**Heat tracing control panel: product brief**

**Who and why**
- Building owners with heated ramps, steps and gutters need one wall cabinet that feeds, protects and switches the snow-melting cables without attention.

**What it must do**
- Feed six heating circuits of up to 4 kW at 230 V, on 6 mm² cable.
- Start when a ground sensor (six wires, 0.75 mm²) reports cold and wet, and run on for an adjustable time.
- Protect people at 30 mA leakage. A fault in one circuit leaves at least two heating.
- Switch everything off from outside. The door stays shut while on; off takes a padlock with a 6 mm shackle.
- Signal loss of the control supply by a volt-free contact.
- Live parts are finger-safe with the door open.

**Site**
- Supply: 400/230 V, three phases and neutral, 16 mm², fused at 40 A gG, fault current to 6 kA.
- Insulation between phases: 5.5 mm through air, 6.3 mm over surfaces.
- Plant rooms at 5 to 30 °C, hosed down: IP66.
- Wall brackets: M8 bolts on a 560 mm square, fitted without opening the panel.
- Nine cables from below, glands to M32, positions chosen on site.

**Limits**
- 700 wide, 700 high, 280 deep, all projections included, brackets excluded.
- 35 kg.
- Door opens at least 110°.
- A failed unit is exchanged from the front with hand tools.

**Business**
- 1,000 a year.
- Works cost 1,500 euros at most, with tools written off over five years.
- Switching and protection in the power path are our own design, so that we control spares for 20 years. Small control units may be bought.
- We have the usual switchgear shops and suppliers: plastics, rubber and ceramics, castings and forgings, machining, presswork, sheet metal, springs, winding, electronics, coating and plating.

**Design reasoning**

## What six heaters ask of the supply

A heater draws 4,000 W / 230 V = 17.4 A. Two on each phase draw 34.8 A, inside the 40 A fuse. I rate each way at 20 A and the incoming path at 40 A.

Losses at full load are about 75 W, an estimate. The painted case has 2 × 0.36 + 4 × 0.126 = 1.22 m². At about 4.5 W/m²K that gives a rise of 14 K, or 44 °C inside on a 30 °C day. Hosing rules out vents, so the devices have to bear that: the bought ones' ratings are to be checked, and ours tested.

## Four choices that set the layout

| Choice | Taken | Set aside |
|---|---|---|
| Grouping | Two three-phase groups of three heaters, each with breaker, residual current device (RCD) and contactor | One group: a single leak stops all six. Six separate chains: 24 protected poles instead of 16, for more than the brief asks |
| Rows | Three | Two: protection and control side by side take 306 + 222 = 528 mm. That makes a cabinet about 620 wide, and the height saved is useless, since the brackets still need 560 |
| Main switch | On the plate, turned through the door by a shaft | On the door: the 16 mm² supply and feed wires would flex at the hinge |
| Case | Folded steel | Moulded: a 600 mm mould spread over 1,000 a year works against the cost aim |

The bracket square leads to a 600 × 600 mm case, 210 deep with the door. Closed weld nuts in the back take the bolts from outside and keep water out.

Rails stand 170 mm apart. With modular devices 85 high and ducts 40 wide, 23.5 mm stay free below the duct between the upper two rows and 21.5 above it for dressing wires.

## Keeping water out and the door shut

The body's front edge folds inward, forward and outward into a gutter. Its lip presses the door's foam from 5 to 3.5 mm, a squeeze of 30%. Two key-operated cams reach 9 mm behind the opening's edge. Two hinges let the door swing 130°.

The floor has a 510 × 80 mm opening, closed from below by a blank plate. Nine M32 glands at 50 mm pitch need 450 mm, and the fitter drills them where he likes.

The switch's shaft carries a 10 mm cross pin. At off it passes a keyhole in the door. At on it lies across an 8 mm throat and traps the door. Knob and base each have a 7 mm padlock hole, in line only at off.

## Breaking 40 A by hand

Each isolator pole breaks twice, 4 mm each time. Its 6 × 2 mm copper carries 34.8 / 12 = 2.9 A/mm². Closed, the spring gives 2.0 N/mm × (27 − 22) mm = 10 N, or 5 N a contact. A face cam holds the contacts open over the first part of the turn, then a steep ramp lets the springs throw them closed. Opening follows the hand, and there are no arc plates. The contactors do the daily switching, but a slow hand under load could hold an arc and start a fire. A leading contact on the switch must drop both contactors first. That is missed so far: the main contacts part about 9° after the switch leaves on, so the contact's cam and the contactors' drop-out time have to be worked out together, then tested.

## One mechanism for breakers and RCDs

Our own four-pole devices only pay if they share pieces. Breakers and RCDs use the same toggle, link, latch, contact arm and main spring: 16 arms a panel, 16,000 a year.

A latch props the closing link. Let go, the link runs down a slot and the contacts open whatever the toggle does. In each breaker pole, a solenoid or a bimetal strip trips it, and seven steel plates split the arc. In an RCD, all four conductors pass through one ring core, and a bought release trips the latch. One crossbar moves the RCD's four levers; it twists a little, so the farthest contact lags slightly.

Four copper links join the two breakers. Their narrowest part is the pin, 5 × 1.5 mm: 20 / 7.5 = 2.7 A/mm². Each contactor pole opens 3 mm twice, and its 4 mm stroke leaves 1 mm of wipe.

## Materials and processes at 1,000 a year

| Pieces | Material | Process, and what it asks |
|---|---|---|
| Body, door | DC01, 1.5 and 2 mm | Laser, brake, weld, powder; constant bend radii, mitred corners |
| Mounting plate | Galvanised steel, 2.5 mm | Laser, tapped; left bare so that the rails earth through it |
| Rails | DC01, 1 mm, zinc | Roll formed; one section |
| Hinge leaves, lugs | Cast steel; S235 | Investment cast; milled |
| Ducts, comb insulator | PVC | Extruded, then slotted or sawn; one section |
| Isolator and RCD cases, shrouds | PC V0 | Moulded; draft from 0.5° |
| Breaker cases, toggles | PA6-GF30 V0 | Moulded |
| Contactor cases, levers, latches | PBT-GF30 V0 | Moulded |
| Terminals | PA6 V0 | Moulded; one side open for the metal parts |
| Contacts, current bars | Copper | Stamped flat or with simple folds |
| Axles, tie rods | Pultruded GRP | Sawn; insulate pole from pole |
| Transformer bush | Steatite | Pressed and fired; stands welding at its end |

Bought: chiefly the 6 A control breaker, alarm relay, RCD release, board terminals, end stops, weld studs and fasteners. One control breaker a panel doesn't justify tools.

## Building it from the plate outward

1. Weld and coat the body and door; foam the seal.
2. Build the devices on the bench.
3. Screw the rails to the plate, clip on breakers and RCDs and fit the comb, which goes in more easily before the duct above it is there. Then add the ducts and the other devices.
4. Tilt the plate in: at 570 mm it is taller than the 558 mm opening. Four M8 nuts hold it. Then wire up, close the ducts and fit the switch's shaft.
5. Fit locks, handle and pocket to the door, and hang it.
6. Bond the door to earth and test.

## Check against the brief

| Target | Verdict |
|---|---|
| Six circuits of 4 kW | Ways rated 20 A against 17.4 A; warming to be tested |
| 40 A supply, 16 mm² | Load 34.8 A; bundled feed wires bear about 44 A, a thin margin, to be tested |
| 6 mm² heater cables | A crimped ferrule is 3.6 mm across and the terminal's clamp 3.7 mm inside: a thin margin, to be tested |
| Cold-and-wet start, run-on | Missed so far: the controller's board has its terminals and setting knobs, but its circuit is still to be designed |
| 30 mA protection | To be tested |
| Two circuits survive a fault | Met for leakage and overload: three stay on. Missed so far for a heavy short circuit, which may also blow the supply fuse. On L1 that cuts the control supply and stops all six, so a bought relay must move it to a live phase, which leaves two on. To be worked out: taps on L2 and L3, and how the relay bears a short circuit, as it sits before the 6 A breaker; then to be tested |
| Outside switch, door trapped at on | Door met: 10 mm pin behind an 8 mm throat. Switching off under load is missed until the leading contact is in |
| 6 mm padlock | Met: 7 mm holes |
| Alarm on loss of control supply | Met by the relay |
| Finger-safe inside | To be tested |
| 6 kA fault | To be tested |
| 5.5 mm air, 6.3 mm surface | Comb 6.3 and 6.5. Missed in the isolator: through the seam of its case the terminal cages are 15 − 10 = 5 mm apart, so ribs must rise through that seam between the poles, as in the contactors. All other paths to be tested |
| IP66; 5 to 30 °C | To be tested |
| M8 on 560 mm, from outside | Met: four closed nuts, 280 mm each way from the middle |
| Nine glands, free positions | Met: they take 450 of the opening's 510 mm |
| 700 × 700 × 280 mm | Met: 600 × 608 × 247 with gland screws and handle, which leaves 92 mm of height for the glands |
| 35 kg | About 29 kg, estimated; to be weighed |
| Door 110° | Met: 130° |
| Exchange from the front | Met: devices unclip from the rails. For a breaker, the feed wires come out and the comb lifts off first; its pins need 11.5 mm. Its ends overhang the control breaker and the first RCD, so it comes off for them too. The top duct sits 10 mm further above its rail than the others do, for 7 + 10 = 17 mm of lift. With only the 7, both breakers would have to come out together with the comb |
| Own switching and protection | Missed in one piece: the RCDs' release is bought, and one of our own design must replace it. To be worked out: how it gives 5 N and 3 mm of travel from a block of 12 × 17 × 8 mm |
| 1,500 euros | Not costed; pieces, labour and tools have to be added up before release. Served by folded sheet, two groups instead of six, and the shared mechanism |

Weak spots I accept:
- A fault in one circuit stops three heaters, or four if it blows a supply fuse (on L1 all six, until the relay that moves the control supply is in), and one in the controller stops all six.
- The isolator breaks only as fast as the hand turns it, hence the leading contact.

One I don't accept: the alarm doesn't report a tripped heater breaker, nor every blown supply fuse, so steps can ice over unnoticed and someone can fall. That is missed so far. A bought relay that watches all three phases behind each RCD must open the alarm circuit too, and so must the controller when it fails. To be worked out: the relays' taps, since the RCDs' clamps take one wire each, and the controller's alarm contact, which comes with its circuit.

The model that follows doesn't yet have the leading contact, the ribs in the isolator's seam, the relays that change and watch the phases, the controller's circuit or our own RCD release. All must be in before I release it.

design.py (build123d, millimetres) builds the pieces and their assembly, and ends with product, the parts list, where each made piece names the folder of its shop programs. Its other words: bodies: what moves as one, the first standing still; joins: how the copies of a body hold; joints: a tree, each at 0 in the pose drawn; holds_by: the pair that keeps a setting, or hand, or load; stops: copies that meet at the end of a range; loops: pins that close a linkage; followers: pushed along until they touch; springs: their two ends; cables: drawn only; order: each copy with the way it comes from, and how far; show: about six seconds of the product at work; stands: false if it is held, hung or bolted down; mounted: what a wall, door or bench holds; bends: pressed aside as the other moves; yearly: how many are made in a year; spec: the ratings, loads, sizes and flows of such a product; turn: leaves its place by turning; harnesses: wires and cables with their ends, holds and runs, cut to length. Part 1 of 5:

FILE: design.py
import math
from functools import cache

from build123d import *

# Pieces are drawn as seen from the front: x to the right, y up, z out of the wall, plate, rail or door that carries them.

# Body
size, depth, body_d = 600, 210, 189
half = size / 2
wall, bend_r = 1.5, 1.5
opening, lip_edge, lip_z = 279, 287, 204.5  # the gutter: from the centre to its neck and its lip's edge; the lip's face
wall_hole, wall_holes = 8.5, [(sx * 280, sy * 280) for sx in (1, -1) for sy in (1, -1)]  # for wall brackets, bolted on from outside
wall_nut = (14, 12.5, 11)  # closed weld nuts M8 behind them: across, high, thread
gland_l, gland_w, gland_z, gland_r = 510, 80, 62, 6
gland_rim, gland_gasket_t, gland_gap, gland_pilot, gland_hole, gasket_hole, toothed_t = 16, 3, 2, 3.3, 5, 3, 0.5
gland_screws = [(x, s * (gland_w + gland_rim) / 2) for s in (-1, 1) for x in (-260, -130, 0, 130, 260)]
stud_d, stud_thread, stud_relief = 14, 16, (6, 2.5)  # the plate's studs: collar, length of the M8, its relief
mid_z = half + 7.5  # the gland plate's screw heads are the lowest points

# Door and hinges
door_half, door_t, door_flange, door_r, door_corner_gap = 298.5, 2, 17.5, 2, 0.5
door_open, door_swing = 116, 130  # wide open, the flange's whole edge meets the back of the gutter's lip
drain_hole, drain_x, drain_z = 4, 278, 12
seal_in, seal_w, seal_h, seal_r = 273, 15, 5, 18
hinge_x, hinge_z, hinge_ys = 292, 201, (215, -215)
leaf_l, leaf_foot, leaf_web, lug_l, knuckle_d, hinge_play = 28, 5.5, (-2.4, 1.5), 12, 8.5, 0.2
pin_d, pin_head_d, pin_head, pin_shank, pin_knurl, knurl_l = 5, 7, 6, 4.9, 5.08, 8
leaf_bore = pin_d + 0.1
hinge_screw_pitch, hinge_screw_z, hinge_screw_hole = 20, 196.5, 4.5
hinge_notch = 1  # at the leaves the flange is cut back to this far behind the pin
flange_gap = door_half - door_t - hinge_x
hinge_screw_ys = [y + s * hinge_screw_pitch / 2 for y in hinge_ys for s in (1, -1)]
lug_ys = [y + s * math.copysign((leaf_l + lug_l) / 2 + hinge_play, y) for y in hinge_ys for s in (-1, 1)]

# On the inside of the door (x runs toward the locks)
strip_x, strip_l, strip_foot, strip_leg, strip_t = 267, 536, 16, 16, 1.5
strip_hole, strip_hole_z, strip_pitch, strip_holes = 4, 10, 12.5, 41
strip_hole_ys = [(k - strip_holes // 2) * strip_pitch for k in range(strip_holes)]
strip_stud_in, strip_stud_y, strip_stud_hole = 9.5, 248, 8
strip_r, strip_notch = 4, (8, 74, 3)  # depth, length and radius
strip_studs = [(sx * (strip_x - strip_stud_in), sy * strip_stud_y) for sx in (1, -1) for sy in (1, -1)]
label_at, label_size, label_r = (-205, 239), (86, 44, 0.2), 2
pocket_at = (-42, -259)
pocket_w, pocket_h, pocket_d, pocket_t, pocket_rim, pocket_draft = 302, 304, 30, 2.5, 13, 2
pocket_mouth = [(30, 203, 30), (92, 172, 18), (122, pocket_h, 9)]
pocket_window = [(126, 25, 10), (126, 146, 10), (99, 146, 14), (80, 62, 30), (88, 25, 10)]
pocket_notch = [(57, pocket_t), (45, 66, 20)]
pocket_hole, pocket_hole_y = 5, 144
door_earth_at = (-230, -255)
gasket_t = 1.2  # rubber under locks and handle, squeezed to their gaps

# Cam locks: hole 22.5 with flats 20.2, 3 mm double-bit key
lock_x, lock_ys, lock_turn = -245, (153, -153), 90
lock_thread, lock_flats, lock_l, lock_hole = 22, 20, 18, (22.5, 20.2)
lock_flange, lock_flange_h, lock_gap = 28, 4.5, 1
lock_bore, lock_well, lock_well_z, lock_ring_z = 12, 16.5, -6, -11
lock_flange_r, lock_run_out, lock_play = 3, 2.5, 0.1
spindle_head, spindle_groove, spindle_tap, spindle_drill = (16, 3), (9.5, 2), 10.5, 13
key_pin, key_wings, wing_r = (3, 5), (2, 12, 2.5), 0.5  # sizes and top
lock_nut_af, lock_nut_h, nut_chamfer = 27, 5, (2.5, 0.8)
cam_t, cam_w, cam_reach, cam_square, cam_knee, cam_slope, cam_tip_r = 3, 19, 43, 8, 14, 20, 5
cam_crank = depth - lock_l - (body_d - wall)
lock_lug, lock_lug_at, lock_lug_r, lock_lug_h = 30, -45, 7.8, 2.5  # degrees wide, degrees from x

# Door handle
handle_hole, handle_screw_hole, handle_screws = 31, 4.5, [(sx * 20, sy * 14) for sx in (-1, 1) for sy in (-1, 1)]
handle_w, handle_h, handle_r, handle_t, handle_gap = 66, 14, 10, 2.5, 1
handle_boss, handle_boss_z, handle_web_z = 30, -8, 5
hub_d, hub_z, hub_gland, clip_groove = 16, 1, (18.4, 2), (15.2, 1.1)
dial_d, dial_h, grip_l, grip_w, grip_h = 54, 5.5, 48, 13, 16.5
handle_stop_r, handle_stop_l, handle_stop_t = 19.5, 8, 2
guide_d, guide_flange, guide_z = 20, 24.8, -14
hasp_w, hasp_t, hasp_y, hasp_hole = 16, 3, 40.5, 7  # for a padlock's 6 mm shackle
switch_turn = 90

# Mounting plate, rails (IEC 60715 top hat 35 x 7.5) and ducts
plate_w, plate_h, plate_t, plate_z = 549, 570, 2.5, 18
plate_studs = [(sx * 250, sy * 270) for sy in (-1, 1) for sx in (1, -1)]
plate_holes = [(x, sy * 271) for sy in (-1, 1) for x in (-225, -200, -175, -150, 150, 175, 200)]
plate_squares = [(225, -271), (264, -231)]
plate_r, plate_stud_hole, plate_hole, plate_square = 4, 10, 5.5, (8, 8, 2)
rail_w, rail_h, rail_t, rail_trough, rail_r = 35, 7.5, 1, 27, 0.8
rail_l, rail_x, rail_slot, rail_pitch = 500, 22.5, (15, 5.3), 25
rail_ys = top_y, middle_y, bottom_y = 140, -30, -200
rail_z = plate_z + rail_h
rail_screws = [(x, y) for y in (top_y, middle_y) for x in (-165, 35, 232)] + [(x, bottom_y) for x in (-113, 62, 260)]
duct_w, duct_h, duct_t, lid_leg = 40, 80, 1.5, 7
duct_slot, duct_pitch, duct_slot_z, duct_hole, riser_gate_z = 5, 10, 16, 5.5, 4
duct_ys = [top_y + 96, middle_y + 86, bottom_y + 86]  # the top one leaves the comb room to lift off the breakers
duct_l, duct_x = plate_w - duct_w, duct_w / 2
riser_l, riser_x, riser_y = duct_ys[0] - duct_ys[2] + duct_w, (duct_w - plate_w) / 2, (duct_ys[0] + duct_ys[2]) / 2
duct_fixings, riser_fixings = (-220, 0, 220), (-120, 120)
duct_screws = [(duct_x + x, y) for y in duct_ys for x in duct_fixings] + [(riser_x, riser_y + y) for y in riser_fixings]
feed_gaps = ((-170, 2), (-140, 2), (-115, 1))  # place, and fingers taken out
feed_fingers = [x + (k - (n - 1) / 2) * duct_pitch for x, n in feed_gaps for k in range(n)]
wall_earth_at, plate_earth_at = (-218, 154), (242, -254)  # y and z on the right wall; the plate's screw for the fitter's screens
tag_at, tag_angle, tag_l, tag_w, tag_h, tag_t, tag_end = (2, -246), -48, 52, 20, 9, 1.5, 7

# DIN foot: recess, slot behind the rail's lips, reach of the terminals' and bought devices' hooks, depth behind the floor
foot_recess, foot_slot, foot_reach, foot_d = 35.3, 1.2, 1.1, 5

# The devices' sliding rail catch, from the rail's middle downward
foot_rib, hook_w, hook_reach = 2, 10, 1.5
catch_w, catch_nose, catch_d, catch_flange, catch_end, catch_travel, catch_play = 10, 13, 4.4, 1.8, 49, 2, 0.2
catch_lip, catch_post = (23.3, 28.8), (2.4, 2.8)
catch_spring_d, catch_spring_wire, catch_spring_coils, catch_spring_y, catch_spring_l, catch_spring_free = 4, 0.55, 8, 21.8, 9, 12  # coils are active ones; 8.5 N, drawn back 14
rail_pad_size, rail_pad_seat, rail_pad_ats = (6, 3, 2), 1.5, [(s * 15.5, -15.8) for s in (1, -1)]

# Lift cages: width, length, reach under and over the strip's top, thread, sheet
cage_w, cage_l, cage_screw_l, cage_lap_gap = 10, 8, 12, 0.05
cage_size, small_cage_size = (cage_w, cage_l, 12.2, 3, 4, 1.2), (8, 6, 8.7, 3, 3, 1.2)
block_cage_size, coil_cage_size = ((5.3, 6, under, 2.2, 2.5, 0.8) for under in (9, 5.5))
ferrule_ds, second_wire = {0.75: 1.75, 1.5: 2.25, 2.5: 2.75, 6: 3.6, 16: 5.8}, 5.2  # across a crimped ferrule, by mm2; between the relay's two entries
ferrule_tube = 12  # DIN 46228, for all sizes
feed_mm2, heater_mm2 = 16, 6  # bundled in the ducts they bear 44 and 24 A

# Modular devices (DIN 43880)
module, module_h, nose_h, shoulder_z, nose_z = 18, 85, 45, 44, 64
module_screw_y, mouth_w, mouth_l, mouth_h, module_strip_z = 35, 7, 12, 14, 30
toggle_y, toggle_z, toggle_r, toggle_reach, toggle_w, toggle_t, toggle_throw = -9, 57, 8, 16, 9, 3, 66
toggle_at, toggle_neck, grip_t, grip_slot, grip_span, tie_bar_l = (toggle_y, toggle_z), 2.2, 1.2, 3, module - 3, 4 * module - 3
tongue_w, tongue_h = 0.7, 1.2
four_poles = [(k - 1.5) * module for k in range(4)]
two_poles = (-module / 4, module / 4)
control_x = -184
breaker_xs = [control_x + (2.5 + 4 * k) * module for k in (0, 1)]
rcd_xs = [x + 8 * module for x in breaker_xs]
comb_x, comb_l, comb_h, comb_t, comb_pin, comb_pin_l = sum(breaker_xs) / 2, 8 * module, 15.2, 1.5, 5, 11.5
comb_ys, comb_bar_zs, comb_pin_z, comb_r, comb_crank_y, comb_joggle_y = [3.9 + 3.1 * k for k in range(4)], (1, 8), 14.3, 1.2, -0.8, 1
comb_back, comb_front, comb_slot, comb_shelf = -0.3, 17.1, comb_t + 0.1, 5  # the shelves stand so far over the links
comb_cap_l, comb_cap_t, comb_cut_back = 8, 1.2, 2.5
comb_end = comb_l / 2 + comb_cap_l - comb_cap_t
relay_x = -101
rating_plate_x, rating_plate_size = 59, (80, rail_w, 0.5)

# Isolator: three poles and a neutral
iso_x, iso_pitch, iso_h, iso_t = -163, 15, 68, 2
iso_poles = [(k - 1) * iso_pitch for k in range(4)]
iso_left, iso_right = iso_poles[0] - (iso_pitch + iso_t) / 2, iso_poles[-1] + (iso_pitch + iso_t) / 2
iso_floor, iso_split, iso_shoulder, iso_nose = 2, 30, 48, 62
iso_screw_y, iso_screw_hole, iso_mouth, iso_tongue, shroud_y, shroud_z, shroud_t = 27, 6.5, (7.4, 9), (1, 36, 1.5), 49, 17.5, 1.6
shroud_finger, shroud_barb, shroud_notch = 3.4, 0.6, (4, 0.8, 2.3)
contact_w, contact_t, contact_gap, contact_y, contact_head, tip_d, tip_t = 6, 2, 4, 9, (9, 1.7), 5, 1
contact_z = iso_split - contact_t
bridge_l, bridge_z = 24, contact_z - 2 * tip_t - contact_gap - contact_t
spring_d, spring_wire, spring_coils, spring_free = 6, 0.7, 8, 27
carrier_w, carrier_bar_w, carrier_z, carrier_t, carrier_shoe = 6, 5.6, 31, 4, 2.6
cam_r, cam_z, cam_rise, cam_ramp, cam_ramp_at, cam_back_at = 13, 41, contact_gap + 0.8, 7.4, 66, 165  # the ramp's length; degrees from off
tap_w, tap_t, tap_z, tap_ys, tap_xs = 6.3, 0.8, 17.5, (35.7, 44.5), iso_poles[::3]  # the control supply's tabs
rotor_d, stem_d, stem_z, disc_t, rotor_stop = 30, 18, 76, 2.5, 2.4
detent_l, detent_w, detent_t, detent_z, detent_corner, detent_r = 42, 11, 0.5, 48.5, 0.5, 6
detent_y = (stem_d + detent_t) / 2 - 0.3  # the leaves press on the rotor's square
collar_d, collar_h, collar_r, collar_z = 30, 10, 2, iso_nose + 0.2
shaft_w, shaft_z, shaft_l, shaft_point, cross_pin, cross_pin_in = 5, 50, 143, (3, 2.5), (2, 10), 5

# Breaker poles, whose mechanism the RCDs share. Places are y and z
pole_t, pole_in, pole_seat, pole_screw_hole = 1.5, 7.7, 4.2, 5.5  # walls; from a pole's middle to its sides and to the tops of its ribs
pole_plate_z, pole_plate_t, pole_plate_end, pole_head_ys = 25, 1.5, module_screw_y + cage_l / 2, {"breaker": 13.5, "rcd": 23}
pole_plate_top = pole_plate_z + pole_plate_t
cell_y, cell_z = module_screw_y - cage_l / 2 - 0.3, 14  # the inner corner of a terminal's cell
bay_y = cell_y - pole_t
band_w, band_t = 11, 1.2  # the strip of fixed contact, yoke and arc runner
rivet_ats, rivet_d, rivet_head = [(s * y, z) for y, z in ((26.5, 39.8), (38.3, 4.2)) for s in (1, -1)], 2, (3.5, 1.2)
rivet_grip = 4 * module - 2 * pole_t
rod_d, axle_l, tie_rod_l, rod_play = 2.5, 4 * module - 1, 4 * module - 9, 0.2
rod_grip, seat_grip, press_grip = 0.03, 0.06, 0.09  # interference of the rods in glass-filled and in reamed seats, and of the other press fits
pivot = (8, 48)
link_seat, arm_pin, trip_pin = (0, 7.5), (0, -8), (6.8, 5.5)  # from the pivot, when the contacts just meet
crank_r, crank_off, link_l, link_d, link_r, link_x, link_end = 5.5, 52, 12.8, 2, 2, 6.55, -4
slot_angle, slot_l, slot_reset, toggle_reset, latch_bite = -55, 4.5, 0.3, 6, 0.4  # the lever's slot; how far it and the toggle run on past off; the latch's reach past the link's middle
arm_t, lever_t, lever_gap, lever_back, latch_turn, arm_wipe, trip_boss = 1.5, 3, 0.2, -3.1, 10, 16, 6.1
lever_x = arm_t / 2 + lever_gap
main_spring_d, main_spring_wire, main_spring_coils, main_spring_at, main_spring_l, main_spring_free = 4.5, 0.6, 9, (-9, 44), 13.2, 16.5
trip_spring_d, trip_spring_wire, trip_spring_coils, trip_spring_l, trip_spring_free = 2.7, 0.2, 7, 7.5, 9.5
latch_spring_at = (0.6, 6, -6)
toggle_hub, toggle_peg, toggle_peg_angle = (5, 6.9), (1.6, 6.9, 5.5), 262  # across and reach; across, radius and reach
toggle_spring_r, toggle_spring_wire, toggle_spring_pitch, toggle_spring_x, toggle_spring_free = 3, 0.4, 0.45, -6.7, 80
toggle_spring_legs, toggle_spring_start, toggle_spring_turn = (9, 7.5), 75, 1198  # where the coil starts, and the degrees that it winds
solenoid_at, yoke_l, yoke_h, yoke_x = (-2, 33.5), 17.4, 9, 7  # the axis at the yoke's front face
former_d, former_bore, former_l, former_end = 6, 4.2, 19.3, 1
coil_wire, coil_turns, coil_pitch, coil_y = 2.2, 4.5, 2.5, -5.1
coil_r = (former_d + coil_wire) / 2
core_l, core_nose, core_seat, plunger_d, plunger_travel, striker_d, striker_l, striker_in = 5.5, 3.4, 4, 4, 3.5, 2, 14, 4.2
plunger_l = band_t + former_l - former_end - core_l - plunger_travel
pole_tip_z, pole_contact_y = 26.5, solenoid_at[0] + band_t
chute_y, chute_l, chute_t, chute_notch, chute_zs = -23, 15, 1, (6, 7), [5.5 + 2.3 * k for k in range(7)]
runner_z = 4.3
seam_lip, seam_spigot = (1, 4), (4, 3.5)  # thickness and reach; across and reach. They lengthen the ways through the halves' seam to over 6.3
bimetal_y, bimetal_z, bimetal_l, bimetal_t, braid_z = 19, 8, 48, 0.8, 39
adjuster_z, adjuster_l, adjuster_nut_y = 9.5, 8, 25.2

# RCDs
rcd_w, rcd_tiers, rcd_toggle_x = 4 * module - 0.1, ((module_h / 2, shoulder_z), (nose_h / 2, nose_z)), four_poles[0]
sum_y, sum_z, sum_core, sum_build, sum_gap, sum_turns = -13.5, 16.5, (21.2, 27, 5), 1.2, 2, 500  # the summing transformer; bore, outside and width of its core
primary_d, primary_r, primary_offset, primary_ys, rcd_contact_z = 3, 3, 4.5, (-5.5, -25), 30.2
bush_d, bush_l, bush_hole, bush_flange = 18.6, 12.8, 3.4, (38, 34, 2)
crossbar_w, crossbar_at, crossbar_wall, crossbar_socket = 6, (7.2, -2.2), 1.5, (2.3, 5.3)  # from the pivot; the socket along x
spring_rail_zs, spring_rail_t, rail_rib_xs, rail_rib_z = (41.3, 48.5), 3.5, (-18.55, 0, 18.55), 45.2
deck_z, deck_t, deck_ys = 39.5, 1.5, (-20.5, -1)
deck_top = deck_z + deck_t
release_size, release_y, release_pin, release_travel = (12, 17, 8), -11.5, (2, 8), 3
button_at, button_size, button_travel = (four_poles[1], -15), (9, 6), 1.3
test_leaf_size, test_leaf_z, test_screw_x, resistor_x, resistor_size, resistor_lead = (29.5, 5, 0.2), 44.2, 10, -22, (3.2, 9), (0.6, 20)

# Contactors
contactor_w, contactor_t, contactor_tiers = 44.9, 1.5, ((module_h / 2, 36), (34, 52), (23.5, 66.5))  # half height and depth of each step
contactor_xs = [relay_x + module / 2 + (k + 0.5) * 2.5 * module for k in (0, 1)]
contactor_pitch, contactor_split, contactor_screw_y, contactor_mouth, contactor_hook = 10.5, 19, 37.5, (5.6, 7.5), 6
contactor_poles = [(k - 1.5) * contactor_pitch for k in range(4)]
blade_w, blade_t, blade_wings = 5, 1.5, (7, 16.1, 32.5)  # the wings' width, and where they start and end
blade_z, blade_end = contactor_split - blade_t, contactor_screw_y + small_cage_size[1] / 2
contactor_gap, contactor_stroke, contactor_tip_y, link_bridge_l, link_bridge_t = 3, 4, 11, 28, 1.2
link_bridge_z = blade_z - 2 * tip_t - contactor_gap - link_bridge_t
bridge_spring_d, bridge_spring_wire, bridge_spring_coils, bridge_spring_l, bridge_spring_free = 4, 0.4, 6, 8, 10
slider_w, slider_t, slider_tray, dovetail = 40.2, 7, 12, (4, 6, 2.5)  # the dovetail's neck, top and height
magnet_w, magnet_stack, magnet_leg, magnet_back, armature_z, armature_h, magnet_h = 34, 14, 5, 6, 21, 14, 20
magnet_z = armature_z + armature_h + contactor_stroke
magnet_top, residual_gap = magnet_z + magnet_h, 0.2
shading_x, shading_w, shading_t, shading_in, buffer_size = 14, 1, 0.6, 0.9, (14, 13, 2)
bobbin_z, bobbin_t, winding_build, winding_turns, winding_wire = 37, 1, 5.7, 5800, 0.1
return_spring_d, return_spring_wire, return_spring_coils, return_spring_free = 20, 1, 2, 13
return_spring_l = bobbin_z - armature_z - magnet_back
coil_poles, coil_screw_y, coil_screw_l, coil_tag_w, coil_tag_t, coil_tag_z, coil_mouth = contactor_poles[::3], 27, 5, 3.4, 1.5, 41.5, (4.5, 5)
coil_tag_top, coil_tag_end = coil_tag_z + coil_tag_t, coil_screw_y + coil_cage_size[1] / 2
flag_at, flag_size = (11, 2), (2.5, 4)
barrier_xs, barrier_ys, barrier_zs = [k * contactor_pitch for k in (-1, 0, 1)], (31.6, 43.3), (13, 34.4)  # between the poles' terminals
barrier_rib_t, barrier_rib_h, partition_y = 1, 2.2, 8.2  # between their blades

# Controller, three modules wide
ctl_x, ctl_w, ctl_h, ctl_t = 176, 52.5, 86, 1.5
ctl_split, ctl_latch_z, ctl_shoulder, ctl_nose = 5, 8, 30, 58.5
ctl_poles, ctl_screw_y, ctl_mouth = [7 * (k - 3) for k in range(7)], 35.5, (5, 6)
ctl_latch_xs, ctl_latch_w, ctl_hook_xs = (-14, 14), 6, (-16, 0, 16)
face_size, face_r, face_play = (47, 41, 1), 1, 0.3
board_size, board_r, board_z, board_hole = (48.5, 82, 1.6), 1, 13, 3.2
board_top = board_z + board_size[2]
board_screws, board_terminal_size = [(0, 26), (0, -26)], (board_size[0], 10, 13)
ctl_wire_z = board_top + 5
knob_ats, knob_d, knob_turn, trimmer_h = [(-11, 10), (11, 10)], 6, 240, 5
ticks, tick_r, tick_l = 7, 5.5, 2
lamp_ats, lamp_d = [(0, 14), (0, 10), (0, 6)], 2.5  # supply, moisture, heating

# Terminals
term_w, term_h, term_d, main_earth_w, end_stop_w, end_cover_t = 6.2, 43, 41, 12, 8, 1.5
term_slope = ((term_h / 2, 32), (11.5, term_d))  # the face that carries the marker strip
term_screw_y, main_screw_y, term_well, main_earth_well = 7, 8, 3.6, 6
bridge_channel, bridge_pin = (4.4, 9), 2.5  # the channel along the row, wide and deep; the socket for a bridge or test plug
term_t, term_play, term_leg, term_peg, term_pegs = 1.2, 0.15, 1.8, (2, 3), [(s * 19, 26.4) for s in (1, -1)]
bar_w, bar_end, bar_t, bar_z, bar_waist = 3.4, 7, 2, 22, 5  # its end lies so far past the screw
bar_top = bar_z + bar_t
earth_foot_t, earth_foot_h, earth_foot_pitch, earth_foot_arm, earth_foot_stem, earth_foot_set, earth_foot_reach = 0.8, 10.2, 1, 1.8, 5, 0.35, 0.5
earth_leaves, main_earth_leaves = 5, 10  # 20 and 40 mm2 in the stems
marker_w, marker_t, marker_r = 11, 0.5, 0.5
main_earth_x = -84
heater_xs = [main_earth_x + main_earth_w / 2 + (k + 0.5) * term_w for k in range(18)]  # L, N, PE six times
signal_xs = [140 + k * term_w for k in range(10)]  # six sensor wires, a spare, the screen, two alarm wires
end_cover_xs = [main_earth_x - main_earth_w / 2, signal_xs[0] - term_w / 2]
end_stop_xs = [x for left, row in zip(end_cover_xs, (heater_xs, signal_xs)) for x in (left - end_cover_t - end_stop_w / 2, row[-1] + (term_w + end_stop_w) / 2)]
terminal_xs = {"Terminal": heater_xs[0::3] + signal_xs[:7] + signal_xs[8:], "Neutral terminal": heater_xs[1::3], "Earth terminal": heater_xs[2::3] + signal_xs[7:8]}
block_xs = heater_xs + signal_xs
block_wires = {**dict.fromkeys(heater_xs[0::3] + heater_xs[1::3], heater_mm2),  # mm2 in each upper clamp
               **dict.fromkeys(heater_xs[2:6:3], 6), **dict.fromkeys(signal_xs[:6] + signal_xs[8:], 0.75)}

# Studs and ring lugs
washer_t, stud_flange, bonded_t, conical_ts = 1.6, 0.8, 1, {6: 1.5, 8: 2}
ring_t, ring_l, ring_sleeve = 1, 27, 7

least_draft = 0.6  # degrees, in bores and on ribs
CUT, KEEP = Mode.SUBTRACT, Mode.INTERSECT


# Features

def outline(points, plane):
    """A polygon; a third number rounds that corner."""
    with BuildSketch(plane) as sketch:
        Polygon(*[p[:2] for p in points], align=None)
        for p in points:
            if len(p) == 3:
                fillet(sketch.vertices().sort_by_distance((p[0], p[1], 0))[0], p[2])
    return sketch.sketch


def across(axis, at):
    """The plane square to an axis: (y, z) for X, (x, z) for Y, (x, y) for Z."""
    return {"X": Plane.YZ.offset(at), "Y": Plane.XZ.offset(-at), "Z": Plane.XY.offset(at)}[axis]


def raised(sketch, axis, start, end, mode, draft):
    """Extrudes a sketch that lies at start; with draft, in degrees, it narrows toward end."""
    along = getattr(Axis, axis).direction * math.copysign(1, end - start)
    solids = extrude(sketch, abs(end - start), dir=along, mode=Mode.PRIVATE).solids()
    if draft:
        root = Plane(across(axis, start).origin, z_dir=along)
        solids = [solid.draft([face for face in solid.faces() if abs(face.normal_at().dot(along)) < 0.5], root, draft) for solid in solids]
    add(solids, mode=mode)


def prism(points, axis, start, end, mode=Mode.ADD, draft=0):
    raised(outline(points, across(axis, start)), axis, start, end, mode, draft)


def rods(d, start, end, at=((0, 0),), axis="Z", mode=Mode.ADD, draft=0):
    with BuildSketch(across(axis, start)) as sketch:
        with Locations(*at):
            Circle(d / 2)
    raised(sketch.sketch, axis, start, end, mode, draft)


def holes(d, start, end, at=((0, 0),), axis="Z", draft=0):
    rods(d, start, end, at, axis, CUT, draft)


def pads(w, h, start, end, at=((0, 0),), axis="Z", r=0, mode=Mode.ADD, draft=0):
    with BuildSketch(across(axis, start)) as sketch:
        with Locations(*at):
            if 2 * r == min(w, h):
                SlotOverall(max(w, h), 2 * r, rotation=90 * (h > w))
            elif r:
                RectangleRounded(w, h, r)
            else:
                Rectangle(w, h)
    raised(sketch.sketch, axis, start, end, mode, draft)


def pockets(w, h, start, end, at=((0, 0),), axis="Z", r=0, draft=0):
    pads(w, h, start, end, at, axis, r, CUT, draft)


def hexagon(af, start, end, mode=Mode.ADD):
    prism([polar(af / math.sqrt(3), 60 * k) for k in range(6)], "Z", start, end, mode)


def turned(points, mode=Mode.ADD):
    revolve(outline(points, Plane.XZ), Axis.Z, mode=mode)


def groove(d, width, start):
    """Round the z axis, down to the diameter d."""
    turned([(d / 2, start), (d, start), (d, start + width), (d / 2, start + width)], CUT)


def sector(r0, r1, start, end, angle0, angle1, mode=Mode.ADD):
    plane = Plane((0, 0, 0), x_dir=(*polar(1, angle0), 0), z_dir=(*polar(1, angle0 - 90), 0))
    revolve(outline([(r0, start), (r1, start), (r1, end), (r0, end)], plane), Axis.Z, angle1 - angle0, mode=mode)


def polar(r, angle, centre=(0, 0)):
    return centre[0] + r * math.cos(math.radians(angle)), centre[1] + r * math.sin(math.radians(angle))


def flipped(points, su=-1, sv=1):
    return [(su * p[0], sv * p[1], *p[2:]) for p in points]


def symmetric(points):
    return points + flipped(points)[::-1]


def swung(points, angle, centre=(0, 0)):
    """Points turned about the origin, which then goes to centre."""
    return [(*polar(math.hypot(u, v), math.degrees(math.atan2(v, u)) + angle, centre), *r) for u, v, *r in points]


def turns(line):
    """Degrees to the left at each corner of a line."""
    headings = [math.degrees(math.atan2(b[1] - a[1], b[0] - a[0])) for a, b in zip(line, line[1:])]
    return headings, [(b - a + 180) % 360 - 180 for a, b in zip(headings, headings[1:])]


def bent(line, t, r):
    """The section of a strip whose thickness lies to the left of a line; r is the inside radius."""
    headings, angles = turns(line)
    right = [(*at, r + t * (angle > 0)) for at, angle in zip(line[1:], angles)]
    left = [(*polar(t / math.cos(math.radians(angle / 2)), heading + 90 + angle / 2, at), r + t * (angle < 0)) for at, heading, angle in zip(line[1:], headings, angles)]
    return [line[0], *right, line[-1], polar(t, headings[-1] + 90, line[-1]), *left[::-1], polar(t, headings[0] + 90, line[0])]


# Body

def gutter():
    """The front edge of a wall, folded in, forward and out again."""
    r, outer = bend_r, bend_r + wall
    return [(half, body_d, outer), (opening + wall, body_d, r), (opening + wall, lip_z - wall, r), (lip_edge, lip_z - wall),
            (lip_edge, lip_z), (opening, lip_z, outer), (opening, body_d - wall, outer), (half - wall, body_d - wall, r)]


mitre_in, mitre_out = opening + bend_r + wall, half - bend_r - wall


def make_wrapper():
    """Back and sides in one sheet."""
    with BuildPart() as part:
        prism(symmetric([(half, 0, bend_r + wall), *gutter(), (half - wall, wall, bend_r)]), "Y", -half, half)
        mitre = symmetric([(mitre_in, mitre_in), (mitre_out, mitre_out), (mitre_out, half)])
        for s in (1, -1):
            prism(flipped(mitre, 1, s), "Z", body_d / 2, lip_z, CUT)
        holes(wall_hole, 0, wall, wall_holes)
        holes(hinge_screw_hole, -mitre_in, mitre_in, [(y, hinge_screw_z) for y in hinge_screw_ys], "X")
    return part.part


def end_wall(side):
    """Roof (1) or floor (-1), mitred to the wrapper's gutters."""
    prism(flipped([(half, wall), *gutter(), (half - wall, wall)], side), "X", wall - half, half - wall)
    mitre = [(opening, opening), (opening, mitre_in), (mitre_in, mitre_in), (mitre_out, mitre_out), (mitre_out, half), (half, half), (half, opening)]
    corner = [(half - wall, wall), (half - wall, wall + bend_r), (mitre_out, wall)]
    for s in (1, -1):
        prism(flipped(mitre, s, side), "Z", body_d - bend_r - wall, lip_z, CUT)
        prism(flipped(corner, s), "Y", -half, half, CUT)


def make_roof():
    with BuildPart() as part:
        end_wall(1)
    return part.part


def make_floor():
    with BuildPart() as part:
        end_wall(-1)
        pockets(gland_l, gland_w, -half, wall - half, [(0, gland_z)], "Y", r=gland_r)
        holes(gland_pilot, -half, wall - half, [(x, gland_z + z) for x, z in gland_screws], "Y")
    return part.part


def make_gland_plate():
    """Blank: the fitter drills it for his glands."""
    with BuildPart() as part:
        pads(gland_l + 2 * gland_rim, gland_w + 2 * gland_rim, 0, wall, r=gland_r)
        holes(gland_hole, 0, wall, gland_screws)
    return part.part


def make_gland_gasket():
    """Closed-cell foam, squeezed by a third; it hugs the screws."""
    with BuildPart() as part:
        pads(gland_l + 2 * gland_rim, gland_w + 2 * gland_rim, 0, gland_gasket_t, r=gland_r)
        pockets(gland_l, gland_w, 0, gland_gasket_t, r=gland_r)
        holes(gasket_hole, 0, gland_gasket_t, gland_screws)
    return part.part


stud_collar = plate_z - plate_t - wall


def make_plate_stud():
    with BuildPart() as part:
        rods(stud_d, 0, stud_collar)
        rods(8, stud_collar, stud_collar + stud_thread)  # M8
        chamfer(part.edges().sort_by(Axis.Z)[-1], 1)
        groove(*stud_relief, stud_collar)
    return part.part


# Door

def make_door():
    """A tray; z = 0 is its outer face."""
    flat = door_half - door_r - door_t
    section = symmetric([(door_half, 0, door_r + door_t), (door_half, -door_flange), (door_half - door_t, -door_flange), (door_half - door_t, -door_t, door_r)])
    with BuildPart() as part:
        prism(section, "X", -flat, flat)
        prism(section, "Y", -flat, flat)
        for s in (1, -1):  # the flanges run on to a welded corner
            pads(2 * door_half, door_t, -door_flange, -door_r - door_t, [(0, s * (door_half - door_t / 2))])
            pads(door_t, 2 * (door_half - door_t - door_corner_gap), -door_flange, -door_r - door_t, [(s * (door_half - door_t / 2), 0)])
        pockets(2 * door_t, leaf_l + 2 * hinge_play, -door_flange, hinge_z - hinge_notch - depth, [(door_half - door_t / 2, y) for y in hinge_ys])
        holes(drain_hole, -door_half, door_half, [(s * drain_x, -drain_z) for s in (1, -1)], "Y")
        with BuildSketch():
            with Locations(*[(lock_x, y) for y in lock_ys]):
                Circle(lock_hole[0] / 2)
            with Locations((lock_x, 0)):
                Rectangle(lock_hole[1], size, mode=KEEP)
        extrude(amount=-door_t, mode=CUT)
        holes(handle_hole, -door_t, 0, [(iso_x, middle_y)])
        holes(handle_screw_hole, -door_t, 0, [(iso_x + x, middle_y + y) for x, y in handle_screws])
    return part.part


def make_door_seal():
    """An endless foam bead; the gutter's lip squeezes it by 30%."""
    with BuildPart() as part:
        pads(2 * (seal_in + seal_w), 2 * (seal_in + seal_w), 0, seal_h, r=seal_r)
        pockets(2 * seal_in, 2 * seal_in, 0, seal_h, r=seal_r - seal_w)
        fillet(part.edges().group_by(Axis.Z)[-1], 3)
    return part.part


leaf_seat, leaf_screw_z = opening + wall - hinge_x, hinge_screw_z - hinge_z
leaf_heel, leaf_screws = leaf_screw_z - 4.5, [(s * hinge_screw_pitch / 2, leaf_screw_z) for s in (1, -1)]


def make_leaf_casting():
    """The pin lies along y."""
    back, front = leaf_web
    with BuildPart() as part:
        prism([(leaf_seat, leaf_heel, 0.5), (leaf_seat + leaf_foot, leaf_heel, 1), (leaf_seat + leaf_foot, back, 1), (0, back), (0, front), (leaf_seat + 1, front),
               (leaf_seat, front - 1)], "Y", -leaf_l / 2, leaf_l / 2)
        rods(knuckle_d, -leaf_l / 2, leaf_l / 2, axis="Y")
    return part.part


def make_hinge_leaf():
    """Screwed to the gutter's neck."""
    with BuildPart() as part:
        add(make_leaf_casting())
        holes(leaf_bore, -leaf_l / 2, leaf_l / 2, axis="Y")
        holes(4, leaf_seat, leaf_seat + leaf_foot + 1.5, leaf_screws, "X")  # M4
    return part.part


def make_hinge_lug():
    """Its flat is welded inside the door's flange."""
    with BuildPart() as part:
        rods(knuckle_d, -lug_l / 2, lug_l / 2, axis="Y")
        pads(flange_gap, knuckle_d, -lug_l / 2, lug_l / 2, [(flange_gap / 2, 0)], "Y")
        holes(pin_d, -lug_l / 2, lug_l / 2, axis="Y")
    return part.part


pin_l = leaf_l + 2 * (lug_l + hinge_play)
pin_profile = [(pin_shank / 2 - 0.4, -pin_l), (pin_shank / 2, 1 - pin_l), (pin_shank / 2, -knurl_l - 2.5), (pin_knurl / 2, -knurl_l - 2), (pin_knurl / 2, 0),
               (pin_head_d / 2, 0), (pin_head_d / 2, pin_head - 0.8), (pin_head_d / 2 - 0.8, pin_head)]


def make_hinge_pin():
    """Knurled in the lug under its head, free in the leaf and the far lug."""
    with BuildPart() as part:
        turned([(0, -pin_l), *pin_profile, (0, pin_head)])
    return part.part


def make_door_strip():
    """A perforated angle, its heel at x = 0; the foot is cut back round the locks."""
    t = strip_t
    with BuildPart() as part:
        prism([(-strip_foot, 0), (0, 0, 2 * t), (0, strip_leg), (-t, strip_leg), (-t, t, t), (-strip_foot, t)], "Y", -strip_l / 2, strip_l / 2)
        fillet(part.edges().filter_by(Axis.Z).group_by(Axis.X)[0] + part.edges().filter_by(Axis.X).group_by(Axis.Z)[-1], strip_r)
        pockets(2 * strip_notch[0], strip_notch[1], 0, t, [(-strip_foot, y) for y in lock_ys], r=strip_notch[2])
        holes(strip_stud_hole, 0, t, [(-strip_stud_in, s * strip_stud_y) for s in (1, -1)])
        holes(strip_hole, -t, 0, [(y, strip_hole_z) for y in strip_hole_ys], "X")
    return part.part


def pocket_body(inset):
    """The pocket's outside, or what lies so far inside it; it runs on past the mouth."""
    with BuildPart() as part:
        prism(symmetric([(pocket_w / 2 - inset, inset, 8 - inset), (pocket_w / 2 - inset, pocket_h + 10 + inset)]), "Z", 0, pocket_d - inset, draft=pocket_draft)
        fillet(part.edges().group_by(Axis.Z)[-1].sort_by(Axis.Y)[:-1], 5 - inset)
    return part.part


def make_pocket():
    """The document pocket; its rim is taped to the door."""
    w, h, t = pocket_w / 2, pocket_h, pocket_t
    with BuildPart() as part:
        add(pocket_body(0))
        pads(2 * pocket_w, 3 * h, 0, t)  # the rim, trimmed below
        fillet(part.faces().filter_by(Plane.XY).sort_by(Axis.Z)[1].inner_wires()[0].edges(), 1)
        prism(symmetric([*pocket_mouth, (w + pocket_rim, h), (w + pocket_rim, h + 20)]), "Z", pocket_d, t, CUT, draft=pocket_draft)
        for s in (1, -1):
            prism(flipped(pocket_window, s), "Z", pocket_d, t, CUT, draft=pocket_draft)
        prism(symmetric([(pocket_notch[0][0], -t), *pocket_notch]), "Z", pocket_d, t, CUT, draft=pocket_draft)
        prism(symmetric([(w + pocket_rim, -pocket_rim, 12), (w + pocket_rim, h + 1.5, 10)]), "Z", 0, pocket_d, KEEP, draft=pocket_draft)
        add(pocket_body(t), mode=CUT)
        holes(pocket_hole, t, 0, [(s * (w + pocket_rim / 2), pocket_hole_y) for s in (1, -1)], draft=pocket_draft)
    return part.part


def make_label():
    with BuildPart() as part:
        pads(*label_size[:2], 0, label_size[2], r=label_r)
    return part.part


# Cam lock; z = 0 is the door's outer face

lock_top, lock_end = lock_gap + lock_flange_h, lock_play - lock_l
spindle_end, cam_run = 0.2 - lock_l - cam_t, cam_crank / math.tan(math.radians(cam_slope))
lock_lead = (0.5, 1.2)  # for the O-ring


def make_lock_housing():
    with BuildPart() as part:
        turned([(0, lock_end), (lock_thread / 2 - 1, lock_end), (lock_thread / 2, lock_end + 1), (lock_thread / 2, lock_gap), (0, lock_gap)])  # M22 x 1.5
        pads(lock_flats, lock_flange, lock_end, lock_gap, mode=KEEP)
        turned([(0, lock_gap), (lock_flange / 2, lock_gap), (lock_flange / 2, lock_top, lock_flange_r), (0, lock_top)])
        sector(lock_lug_r, cam_w / 2, lock_end - lock_lug_h, lock_end, lock_lug_at - lock_lug / 2, lock_lug_at + lock_lug / 2)  # the cam's stop
        turned([(0, lock_end), (lock_bore / 2, lock_end), (lock_bore / 2, lock_well_z - lock_lead[1]), (lock_bore / 2 + lock_lead[0], lock_well_z),
                (lock_well / 2, lock_well_z), (lock_well / 2, lock_top), (0, lock_top)], CUT)
    return part.part


def make_lock_spindle():
    with BuildPart() as part:
        rods(spindle_head[0], lock_well_z, lock_well_z + spindle_head[1])
        rods(lock_bore - lock_play, -lock_l, lock_well_z)
        groove(*spindle_groove, lock_ring_z - spindle_groove[1] / 2)  # O-ring 9 x 1.5
        pads(cam_square - lock_play, cam_square - lock_play, spindle_end, -lock_l, r=0.8)
        rods(key_pin[0], lock_well_z, key_pin[1])  # the double-bit key's pin and wings
        pads(*key_wings[:2], lock_well_z, key_wings[2], r=wing_r)
        holes(5, spindle_end, spindle_end + spindle_tap)  # M5
        holes(4.2, spindle_end, spindle_end + spindle_drill)
    return part.part


def cam_plan(reach=cam_reach):
    """The cam seen along its spindle; the notch in its hub ends on the housing's lug."""
    r, notch = cam_w / 2, (lock_lug_at - lock_turn - lock_lug / 2, lock_lug_at - lock_turn / 2, lock_lug_at + lock_lug / 2)
    with BuildSketch() as plan:
        Circle(r)
        add(outline(symmetric([(r, 0), (r, reach, cam_tip_r)]), Plane.XY))
        Polygon((0, 0), *[polar(2 * cam_w, angle) for angle in notch], align=None, mode=CUT)
        Circle(lock_lug_r - 0.3)
        RectangleRounded(cam_square, cam_square, 0.6, mode=CUT)
    return plan.sketch


def make_lock_cam():
    """Cranked to pass the door strip and bear behind the body's flange; z = 0 lies on the spindle's shoulder."""
    t, lean = cam_t, cam_t * math.tan(math.radians(cam_slope / 2))
    with BuildPart() as part:
        prism([(-cam_w, 0), (cam_knee, 0, 2 * t), (cam_knee + cam_run, -cam_crank, t), (cam_reach, -cam_crank), (cam_reach, -cam_crank - t),
               (cam_knee + cam_run - lean, -cam_crank - t, 2 * t), (cam_knee - lean, -t, t), (-cam_w, -t)], "X", -cam_w, cam_w)
        extrude(cam_plan(), cam_crank + t, dir=(0, 0, -1), mode=KEEP)
    return part.part


def make_lock_nut():
    r, h, (wide, high) = lock_nut_af / 2, lock_nut_h, nut_chamfer
    with BuildPart() as part:
        hexagon(lock_nut_af, 0, h)
        turned([(lock_thread / 2, 0), (r, 0), (r + wide, high), (r + wide, h - high), (r, h), (lock_thread / 2, h)], KEEP)  # M22 x 1.5
    return part.part


def make_lock_gasket():
    return make_washer(lock_thread, lock_flange, gasket_t)


# Door handle; z = 0 is the door's outer face

handle_top = handle_gap + handle_h
dial_z = handle_top + 0.2
clip_z = handle_web_z - 0.1 - clip_groove[1]


def hasp(root, z):
    """Knob and base have one each, in line at off only."""
    prism(symmetric([(hasp_w / 2, root), (hasp_w / 2, hasp_y + hasp_w / 2, 7)]), "Z", z, z + hasp_t, draft=1)
    holes(hasp_hole, z + hasp_t, z, [(0, hasp_y)], draft=1)


def make_handle_base():
    """A shell with a bearing tube for the knob, a boss through the door, and four lugs that stop the knob at off and on."""
    t, roof = handle_t, handle_top - handle_t
    with BuildPart() as part:
        pads(handle_w, handle_w, handle_gap, handle_top, r=handle_r, draft=2)
        fillet(part.edges().group_by(Axis.Z)[-1], t)
        pockets(handle_w - 2 * t, handle_w - 2 * t, handle_gap, roof, r=handle_r - t, draft=2)
        fillet(part.faces().filter_by(Plane.XY).sort_by(Axis.Z)[1].edges(), 0.8)
        pads(handle_w - t, 1.6, roof, handle_gap + 3, [(0, y) for _, y in handle_screws[:2]], draft=1)
        rods(9, roof, handle_gap, handle_screws, draft=1)
        holes(3.4, handle_gap, roof, handle_screws, draft=least_draft)
        rods(handle_boss + 0.4, roof, handle_boss_z, draft=least_draft)
        holes(guide_flange + 0.4, handle_boss_z, 0, draft=least_draft)
        holes(guide_flange - 1.3, 0, roof - 1, draft=least_draft)
        rods(hub_d + 4, roof, handle_web_z, draft=1)
        holes(hub_d + 0.3, handle_top, handle_web_z, draft=least_draft)
        holes(hub_gland[0], handle_top, handle_top - hub_gland[1], draft=1)  # O-ring 15.5 x 1.5
        holes(hub_gland[0] + 0.5, handle_top, handle_top - 1, draft=30)
        side, under = handle_w / 2, handle_top - hasp_t
        hasp(side - t - 0.2, under)
        prism([(side - 1, handle_gap), (side + 0.1, handle_gap), (side + 0.3, under), (side - 1, under)], "X", -hasp_w / 2, hasp_w / 2)
        for s in (1, -1):
            r, edge = handle_stop_r, handle_stop_t / 2
            pads(handle_stop_l, t, handle_top, handle_top + t, [(s * r, -s * (edge + t / 2))], draft=1)
            pads(t, handle_stop_l, handle_top, handle_top + t, [(-s * (edge + t / 2), s * r)], draft=1)
    return part.part


def make_handle_knob():
    """The slot in its hub takes the cross pin, and drives the shaft by two flats; the ribs under its dial meet the base's lugs."""
    t, top, r = handle_t, dial_z + dial_h, dial_d / 2
    with BuildPart() as part:
        turned([(0, top - t), (r - t - 0.2, top - t, 0.5), (r - t, dial_z), (r, dial_z), (r - 0.1, top, 2), (0, top)])
        pads(grip_l, grip_w, top, top + grip_h, r=grip_w / 2, draft=3)
        fillet(part.edges().group_by(Axis.Z)[-1], 3)
        pads(handle_stop_t, dial_d - t, top - t, dial_z, draft=1)
        hasp(r - t + 0.1, dial_z)
        rods(hub_d + 0.1, top - t, hub_z, draft=least_draft)
        pockets(13, grip_w - 2 * t, top - t, top + grip_h - t, [(s * 15, 0) for s in (1, -1)], r=3, draft=2)
        groove(*clip_groove, clip_z)  # circlip DIN 471 16
        pockets(cross_pin[1] + 1.4, shaft_w + 0.5, hub_z, top + grip_h - t, r=1.5, draft=least_draft)
        pockets(3.2, cross_pin[1] - 1, hub_z, top - t, r=0.8, draft=least_draft)
    return part.part


def make_shaft_guide():
    """A funnel with a keyhole: the shaft's cross pin passes it at off only, and holds the door shut at on."""
    r, flange = guide_d / 2, guide_flange / 2
    with BuildPart() as part:
        turned([(3.9, 0), (7, 0), (7.6, -2.8), (8.5, -2.8), (8.8, 0), (flange, 0), (flange - 0.1, -2), (r + 0.3, -2, 0.5), (r, guide_z),
                (r - 1.2, guide_z), (r - 2, -7.5, 2), (4, -2.5)])
        pockets(cross_pin[1] + 1.2, cross_pin[0] + 1.5, guide_z / 2, 0, r=1, draft=1)
    return part.part


def make_handle_gasket():
    with BuildPart() as part:
        pads(handle_w, handle_w, 0, gasket_t, r=handle_r)
        holes(handle_hole, 0, gasket_t)
        holes(handle_screw_hole, 0, gasket_t, handle_screws)
    return part.part


# Mounting plate; z = 0 is its face

plate_taps = [*rail_screws, *duct_screws, tag_at, plate_earth_at]


def make_mounting_plate():
    with BuildPart() as part:
        pads(plate_w, plate_h, -plate_t, 0, r=plate_r)
        holes(plate_stud_hole, -plate_t, 0, plate_studs)
        holes(plate_hole, -plate_t, 0, plate_holes)
        pockets(*plate_square[:2], -plate_t, 0, plate_squares, r=plate_square[2])
        holes(5, -plate_t, 0, plate_taps)  # M5
    return part.part


def make_rail():
    t, side, r = rail_t, rail_trough / 2, rail_r
    with BuildPart() as part:
        prism(symmetric([(side, 0, r + t), (side, rail_h - t, r), (rail_w / 2, rail_h - t), (rail_w / 2, rail_h), (side - t, rail_h, r + t), (side - t, t, r)]),
              "X", -rail_l / 2, rail_l / 2)
        with BuildSketch():
            with GridLocations(rail_pitch, 0, rail_l // rail_pitch, 1):
                SlotOverall(*rail_slot)
        extrude(amount=t, mode=CUT)
    return part.part


lid_z, duct_neck, barb = duct_h - lid_leg, duct_w / 2 - duct_t - 0.1, 0.6


def duct_slots(length):
    count = int(length // duct_pitch) - 1
    return [(k - (count - 1) / 2) * duct_pitch for k in range(count)]


def duct_section():
    """A channel whose walls step in and end in a barb for the lid."""
    w, t, neck, top = duct_w / 2, duct_t, duct_neck - barb, duct_h - duct_t
    return symmetric([(w, 0), (w, lid_z - 2.5), (neck, lid_z - 0.3), (neck, lid_z + 2.5), (duct_neck, lid_z + 2.5), (neck, top),
                      (neck - t, top), (neck - t, lid_z - 1), (w - t, lid_z - 3.2), (w - t, t)])


def lid_section():
    w, inner = duct_w / 2, duct_w / 2 - duct_t
    return symmetric([(w, duct_h, 1), (w, lid_z), (inner, lid_z), (inner - barb, lid_z + 2.4), (inner, lid_z + 2.4), (inner, duct_h - duct_t)])


def slotted_duct(length, fixings, gates=()):
    """A duct along x. At a gate (place, width, floor) fingers are taken out of its lower wall."""
    prism(duct_section(), "X", -length / 2, length / 2)
    holes(duct_hole, 0, duct_t, [(x, 0) for x in fixings])
    for x, width, floor in gates:
        pockets(width, 2 * (duct_h - floor), -duct_w, 0, [(x, duct_h)], "Y", r=duct_slot / 2)
    pockets(duct_slot, 2 * (duct_h - duct_slot_z), -duct_w, duct_w, [(x, duct_h) for x in duct_slots(length)], "Y", r=duct_slot / 2)


feed_gates = [(x - duct_x, fingers * duct_pitch + duct_slot, duct_slot_z) for x, fingers in feed_gaps]
riser_gates = [(y - riser_y, duct_w + duct_slot, riser_gate_z) for y in duct_ys]


def make_duct():
    with BuildPart() as part:
        slotted_duct(duct_l, duct_fixings)
    return part.part


def make_feed_duct():
    """With gates for the feed."""
    with BuildPart() as part:
        slotted_duct(duct_l, duct_fixings, feed_gates)
    return part.part


def make_riser():
    """The upright duct on the left, with a gate where each of the three ducts meets it."""
    with BuildPart() as part:
        slotted_duct(riser_l, riser_fixings, riser_gates)
    return part.part


def make_duct_lid(length=duct_l):
    with BuildPart() as part:
        prism(lid_section(), "X", -length / 2, length / 2)
    return part.part


def make_riser_lid():
    return make_duct_lid(riser_l)


def make_lead_tag():
    """Covers the end of the earth lead that waits for the fitter's glands."""
    with BuildPart() as part:
        pads(tag_l, tag_w, tag_h, tag_h - tag_t, [(tag_l / 2 - tag_end, 0)], r=2, draft=2)
        rods(9.5, tag_h, ring_t, draft=1)
        fillet(part.faces().filter_by(Plane.XY).sort_by(Axis.Z)[1].inner_wires()[0].edges(), 0.6)
        holes(5.7, ring_t, tag_h, draft=1)
    return part.part


# Devices; z = 0 is the rail's face

def din_foot(left, right, height):
    """Hook and catch of a bought device, for the 35 mm rail."""
    edge, tip = foot_recess / 2, rail_w / 2 - foot_reach
    hook = [(edge, 0), (edge, -foot_slot), (tip, -foot_slot), (tip, -foot_slot - 0.8), (edge, -foot_d), (height / 2, -foot_d), (height / 2, 0)]
    for s in (1, -1):
        prism(flipped(hook, s), "X", left, right)


catch_guide, catch_guide_end = catch_nose / 2 + catch_play, catch_lip[1] + foot_rib
catch_posts = [(1.5, 1.25 - catch_spring_y), (2.8, -catch_spring_y - catch_spring_l - 1.4)]  # length and place


def foot_lips(middle, hook_xs, hook=hook_w):
    """Width, length, top and places of the lips that reach behind the rail and behind the catch's flanges."""
    reach, lap = foot_recess / 2 + 0.1 - rail_w / 2 + hook_reach, (catch_nose - catch_w) / 2 + 0.1
    return [(hook, reach, -foot_slot, [(x, rail_w / 2 - hook_reach + reach / 2) for x in hook_xs]),
            (lap, catch_lip[1] - catch_lip[0], -catch_flange - 0.1, [(middle + s * (catch_w / 2 + catch_play + lap / 2), -sum(catch_lip) / 2) for s in (1, -1)])]


def moulded_foot(middle, width, hook_xs, floor, hook=hook_w):
    """DIN foot: hooks above the rail, guides and spring posts for the catch below it. Each lip is moulded through a window in the floor."""
    edge, (post_w, post_h), (pad_l, pad_w, _), seats = foot_recess / 2, catch_post, rail_pad_size, [(middle + x, y) for x, y in rail_pad_ats]
    guide, guide_l = catch_guide, catch_guide_end - edge
    pads(width, foot_rib, 0, -foot_d, [(middle, edge + foot_rib / 2)], draft=1)
    for s in (1, -1):
        corner = [(guide, -edge), (guide, -edge - guide_l), (guide + foot_rib, -edge - guide_l), (guide + foot_rib, -edge - foot_rib),
                  (width / 2, -edge - foot_rib), (width / 2, -edge)]
        prism([(middle + s * x, y) for x, y in corner], "Z", 0, -foot_d, draft=1)
    for length, y in catch_posts:
        pads(post_w, length, 0, -post_h, [(middle, y)])
    for w, length, top, at in foot_lips(middle, hook_xs, hook):
        pads(w, length, top, top - foot_rib, at)
        pockets(w, length, top, floor, at)
    pads(pad_l + 4, pad_w + 2.6, floor / 2, rail_pad_seat + 1.2, seats, r=1, draft=1)
    pockets(pad_l + 0.6, pad_w + 0.6, 0, rail_pad_seat, seats, r=0.6, draft=1)


def make_rail_pad():
    """Squeezed on the rail's lower lip, it keeps the device from sliding along."""
    with BuildPart() as part:
        pads(*rail_pad_size[:2], 0, rail_pad_size[2], r=0.5)
    return part.part

def make_rail_catch():
    """Its spring presses it on the rail's edge and, lying between the posts, keeps it in its guides. A screwdriver in the eye draws it back."""
    edge, top, shoulder = rail_w / 2, -0.1, catch_lip[0] - catch_travel
    tip = edge - hook_reach
    with BuildPart() as part:
        prism(symmetric([(catch_w / 2, -catch_end, 1.5), (catch_w / 2, -shoulder), (catch_nose / 2, -shoulder), (catch_nose / 2, -tip)]), "Z", top, -catch_d)
        pads(catch_nose, catch_lip[1] - edge, top, -catch_flange, [(0, -(catch_lip[1] + edge) / 2)])
        pockets(catch_nose, hook_reach, top, -foot_slot, [(0, -(edge + tip) / 2)])
        prism([(-tip, -catch_flange), (-tip, -catch_d), (-edge - 0.7, -catch_d)], "X", -catch_nose, catch_nose, CUT)  # lead-in
        pockets(catch_post[0] + 2 * catch_play, catch_end - edge, top, -catch_post[1] - catch_play, [(0, -(catch_end + edge) / 2)])
        pockets(catch_spring_d + 2 * catch_play, catch_spring_l + 0.5, top, -catch_d, [(0, -catch_spring_y - (catch_spring_l + 0.5) / 2)])
        pockets(5, 2.5, top, -catch_d, [(0, 3.5 - catch_end)], r=0.5)
    return part.part


def make_catch_spring():
    return make_washer(catch_spring_d - 2 * catch_spring_wire, catch_spring_d, catch_spring_l)


def module_outline():
    return symmetric([(module_h / 2, 0), (module_h / 2, shoulder_z, 2), (nose_h / 2, shoulder_z), (nose_h / 2, nose_z, 1.5)])


def modular_case(screw_d):
    """A bought device of one module, with two screw wells and wire mouths at each end."""
    w = module / 2 - 0.05
    prism(module_outline(), "X", -w, w)
    din_foot(-w, w, module_h)
    for s in (1, -1):
        holes(screw_d, shoulder_z - 6, shoulder_z, [(x, s * module_screw_y) for x in two_poles])
        pockets(screw_d - 1, 1, shoulder_z - 7, shoulder_z, [(x, s * module_screw_y) for x in two_poles])
        pockets(6, mouth_h, s * (module_h / 2 - mouth_l), s * module_h / 2, [(x, module_strip_z + 2 - mouth_h / 2) for x in two_poles], "Y")


def tiered_body(width, tiers, foot, inset=0):
    """A stepped cover's outside, or what lies so far inside it."""
    with BuildPart() as part:
        for edge, top in tiers:
            pads(width - 2 * inset, 2 * (edge - inset), foot, top - inset, draft=least_draft)
            fillet(part.edges().group_by(Axis.Z)[-1].filter_by(Axis.X), 0.5 if inset else 1.4)
    return part.part


def weld_tongues(width, length, split, thick=tongue_w):
    """On the inner half of a base's side walls: they locate the cover, and melt in the weld."""
    pads(thick, length, split, split + tongue_h, [(s * (width / 2 - pole_t + tongue_w - thick / 2), 0) for s in (1, -1)])


def weld_rebates(width, length, split):
    pockets(width - 2 * (pole_t - tongue_w) + 0.1, length + 0.1, split, split + tongue_h)


def toggle_arm(angle, reach, thick=toggle_t):
    """An arm out of the toggle's pivot, in y and z; the angle is upward from straight out."""
    roots = [polar(thick / 2, -angle + turn, toggle_at) for turn in (0, 180)]
    return [roots[0], polar(reach, 90 - angle, roots[0]), polar(reach, 90 - angle, roots[1]), roots[1]]
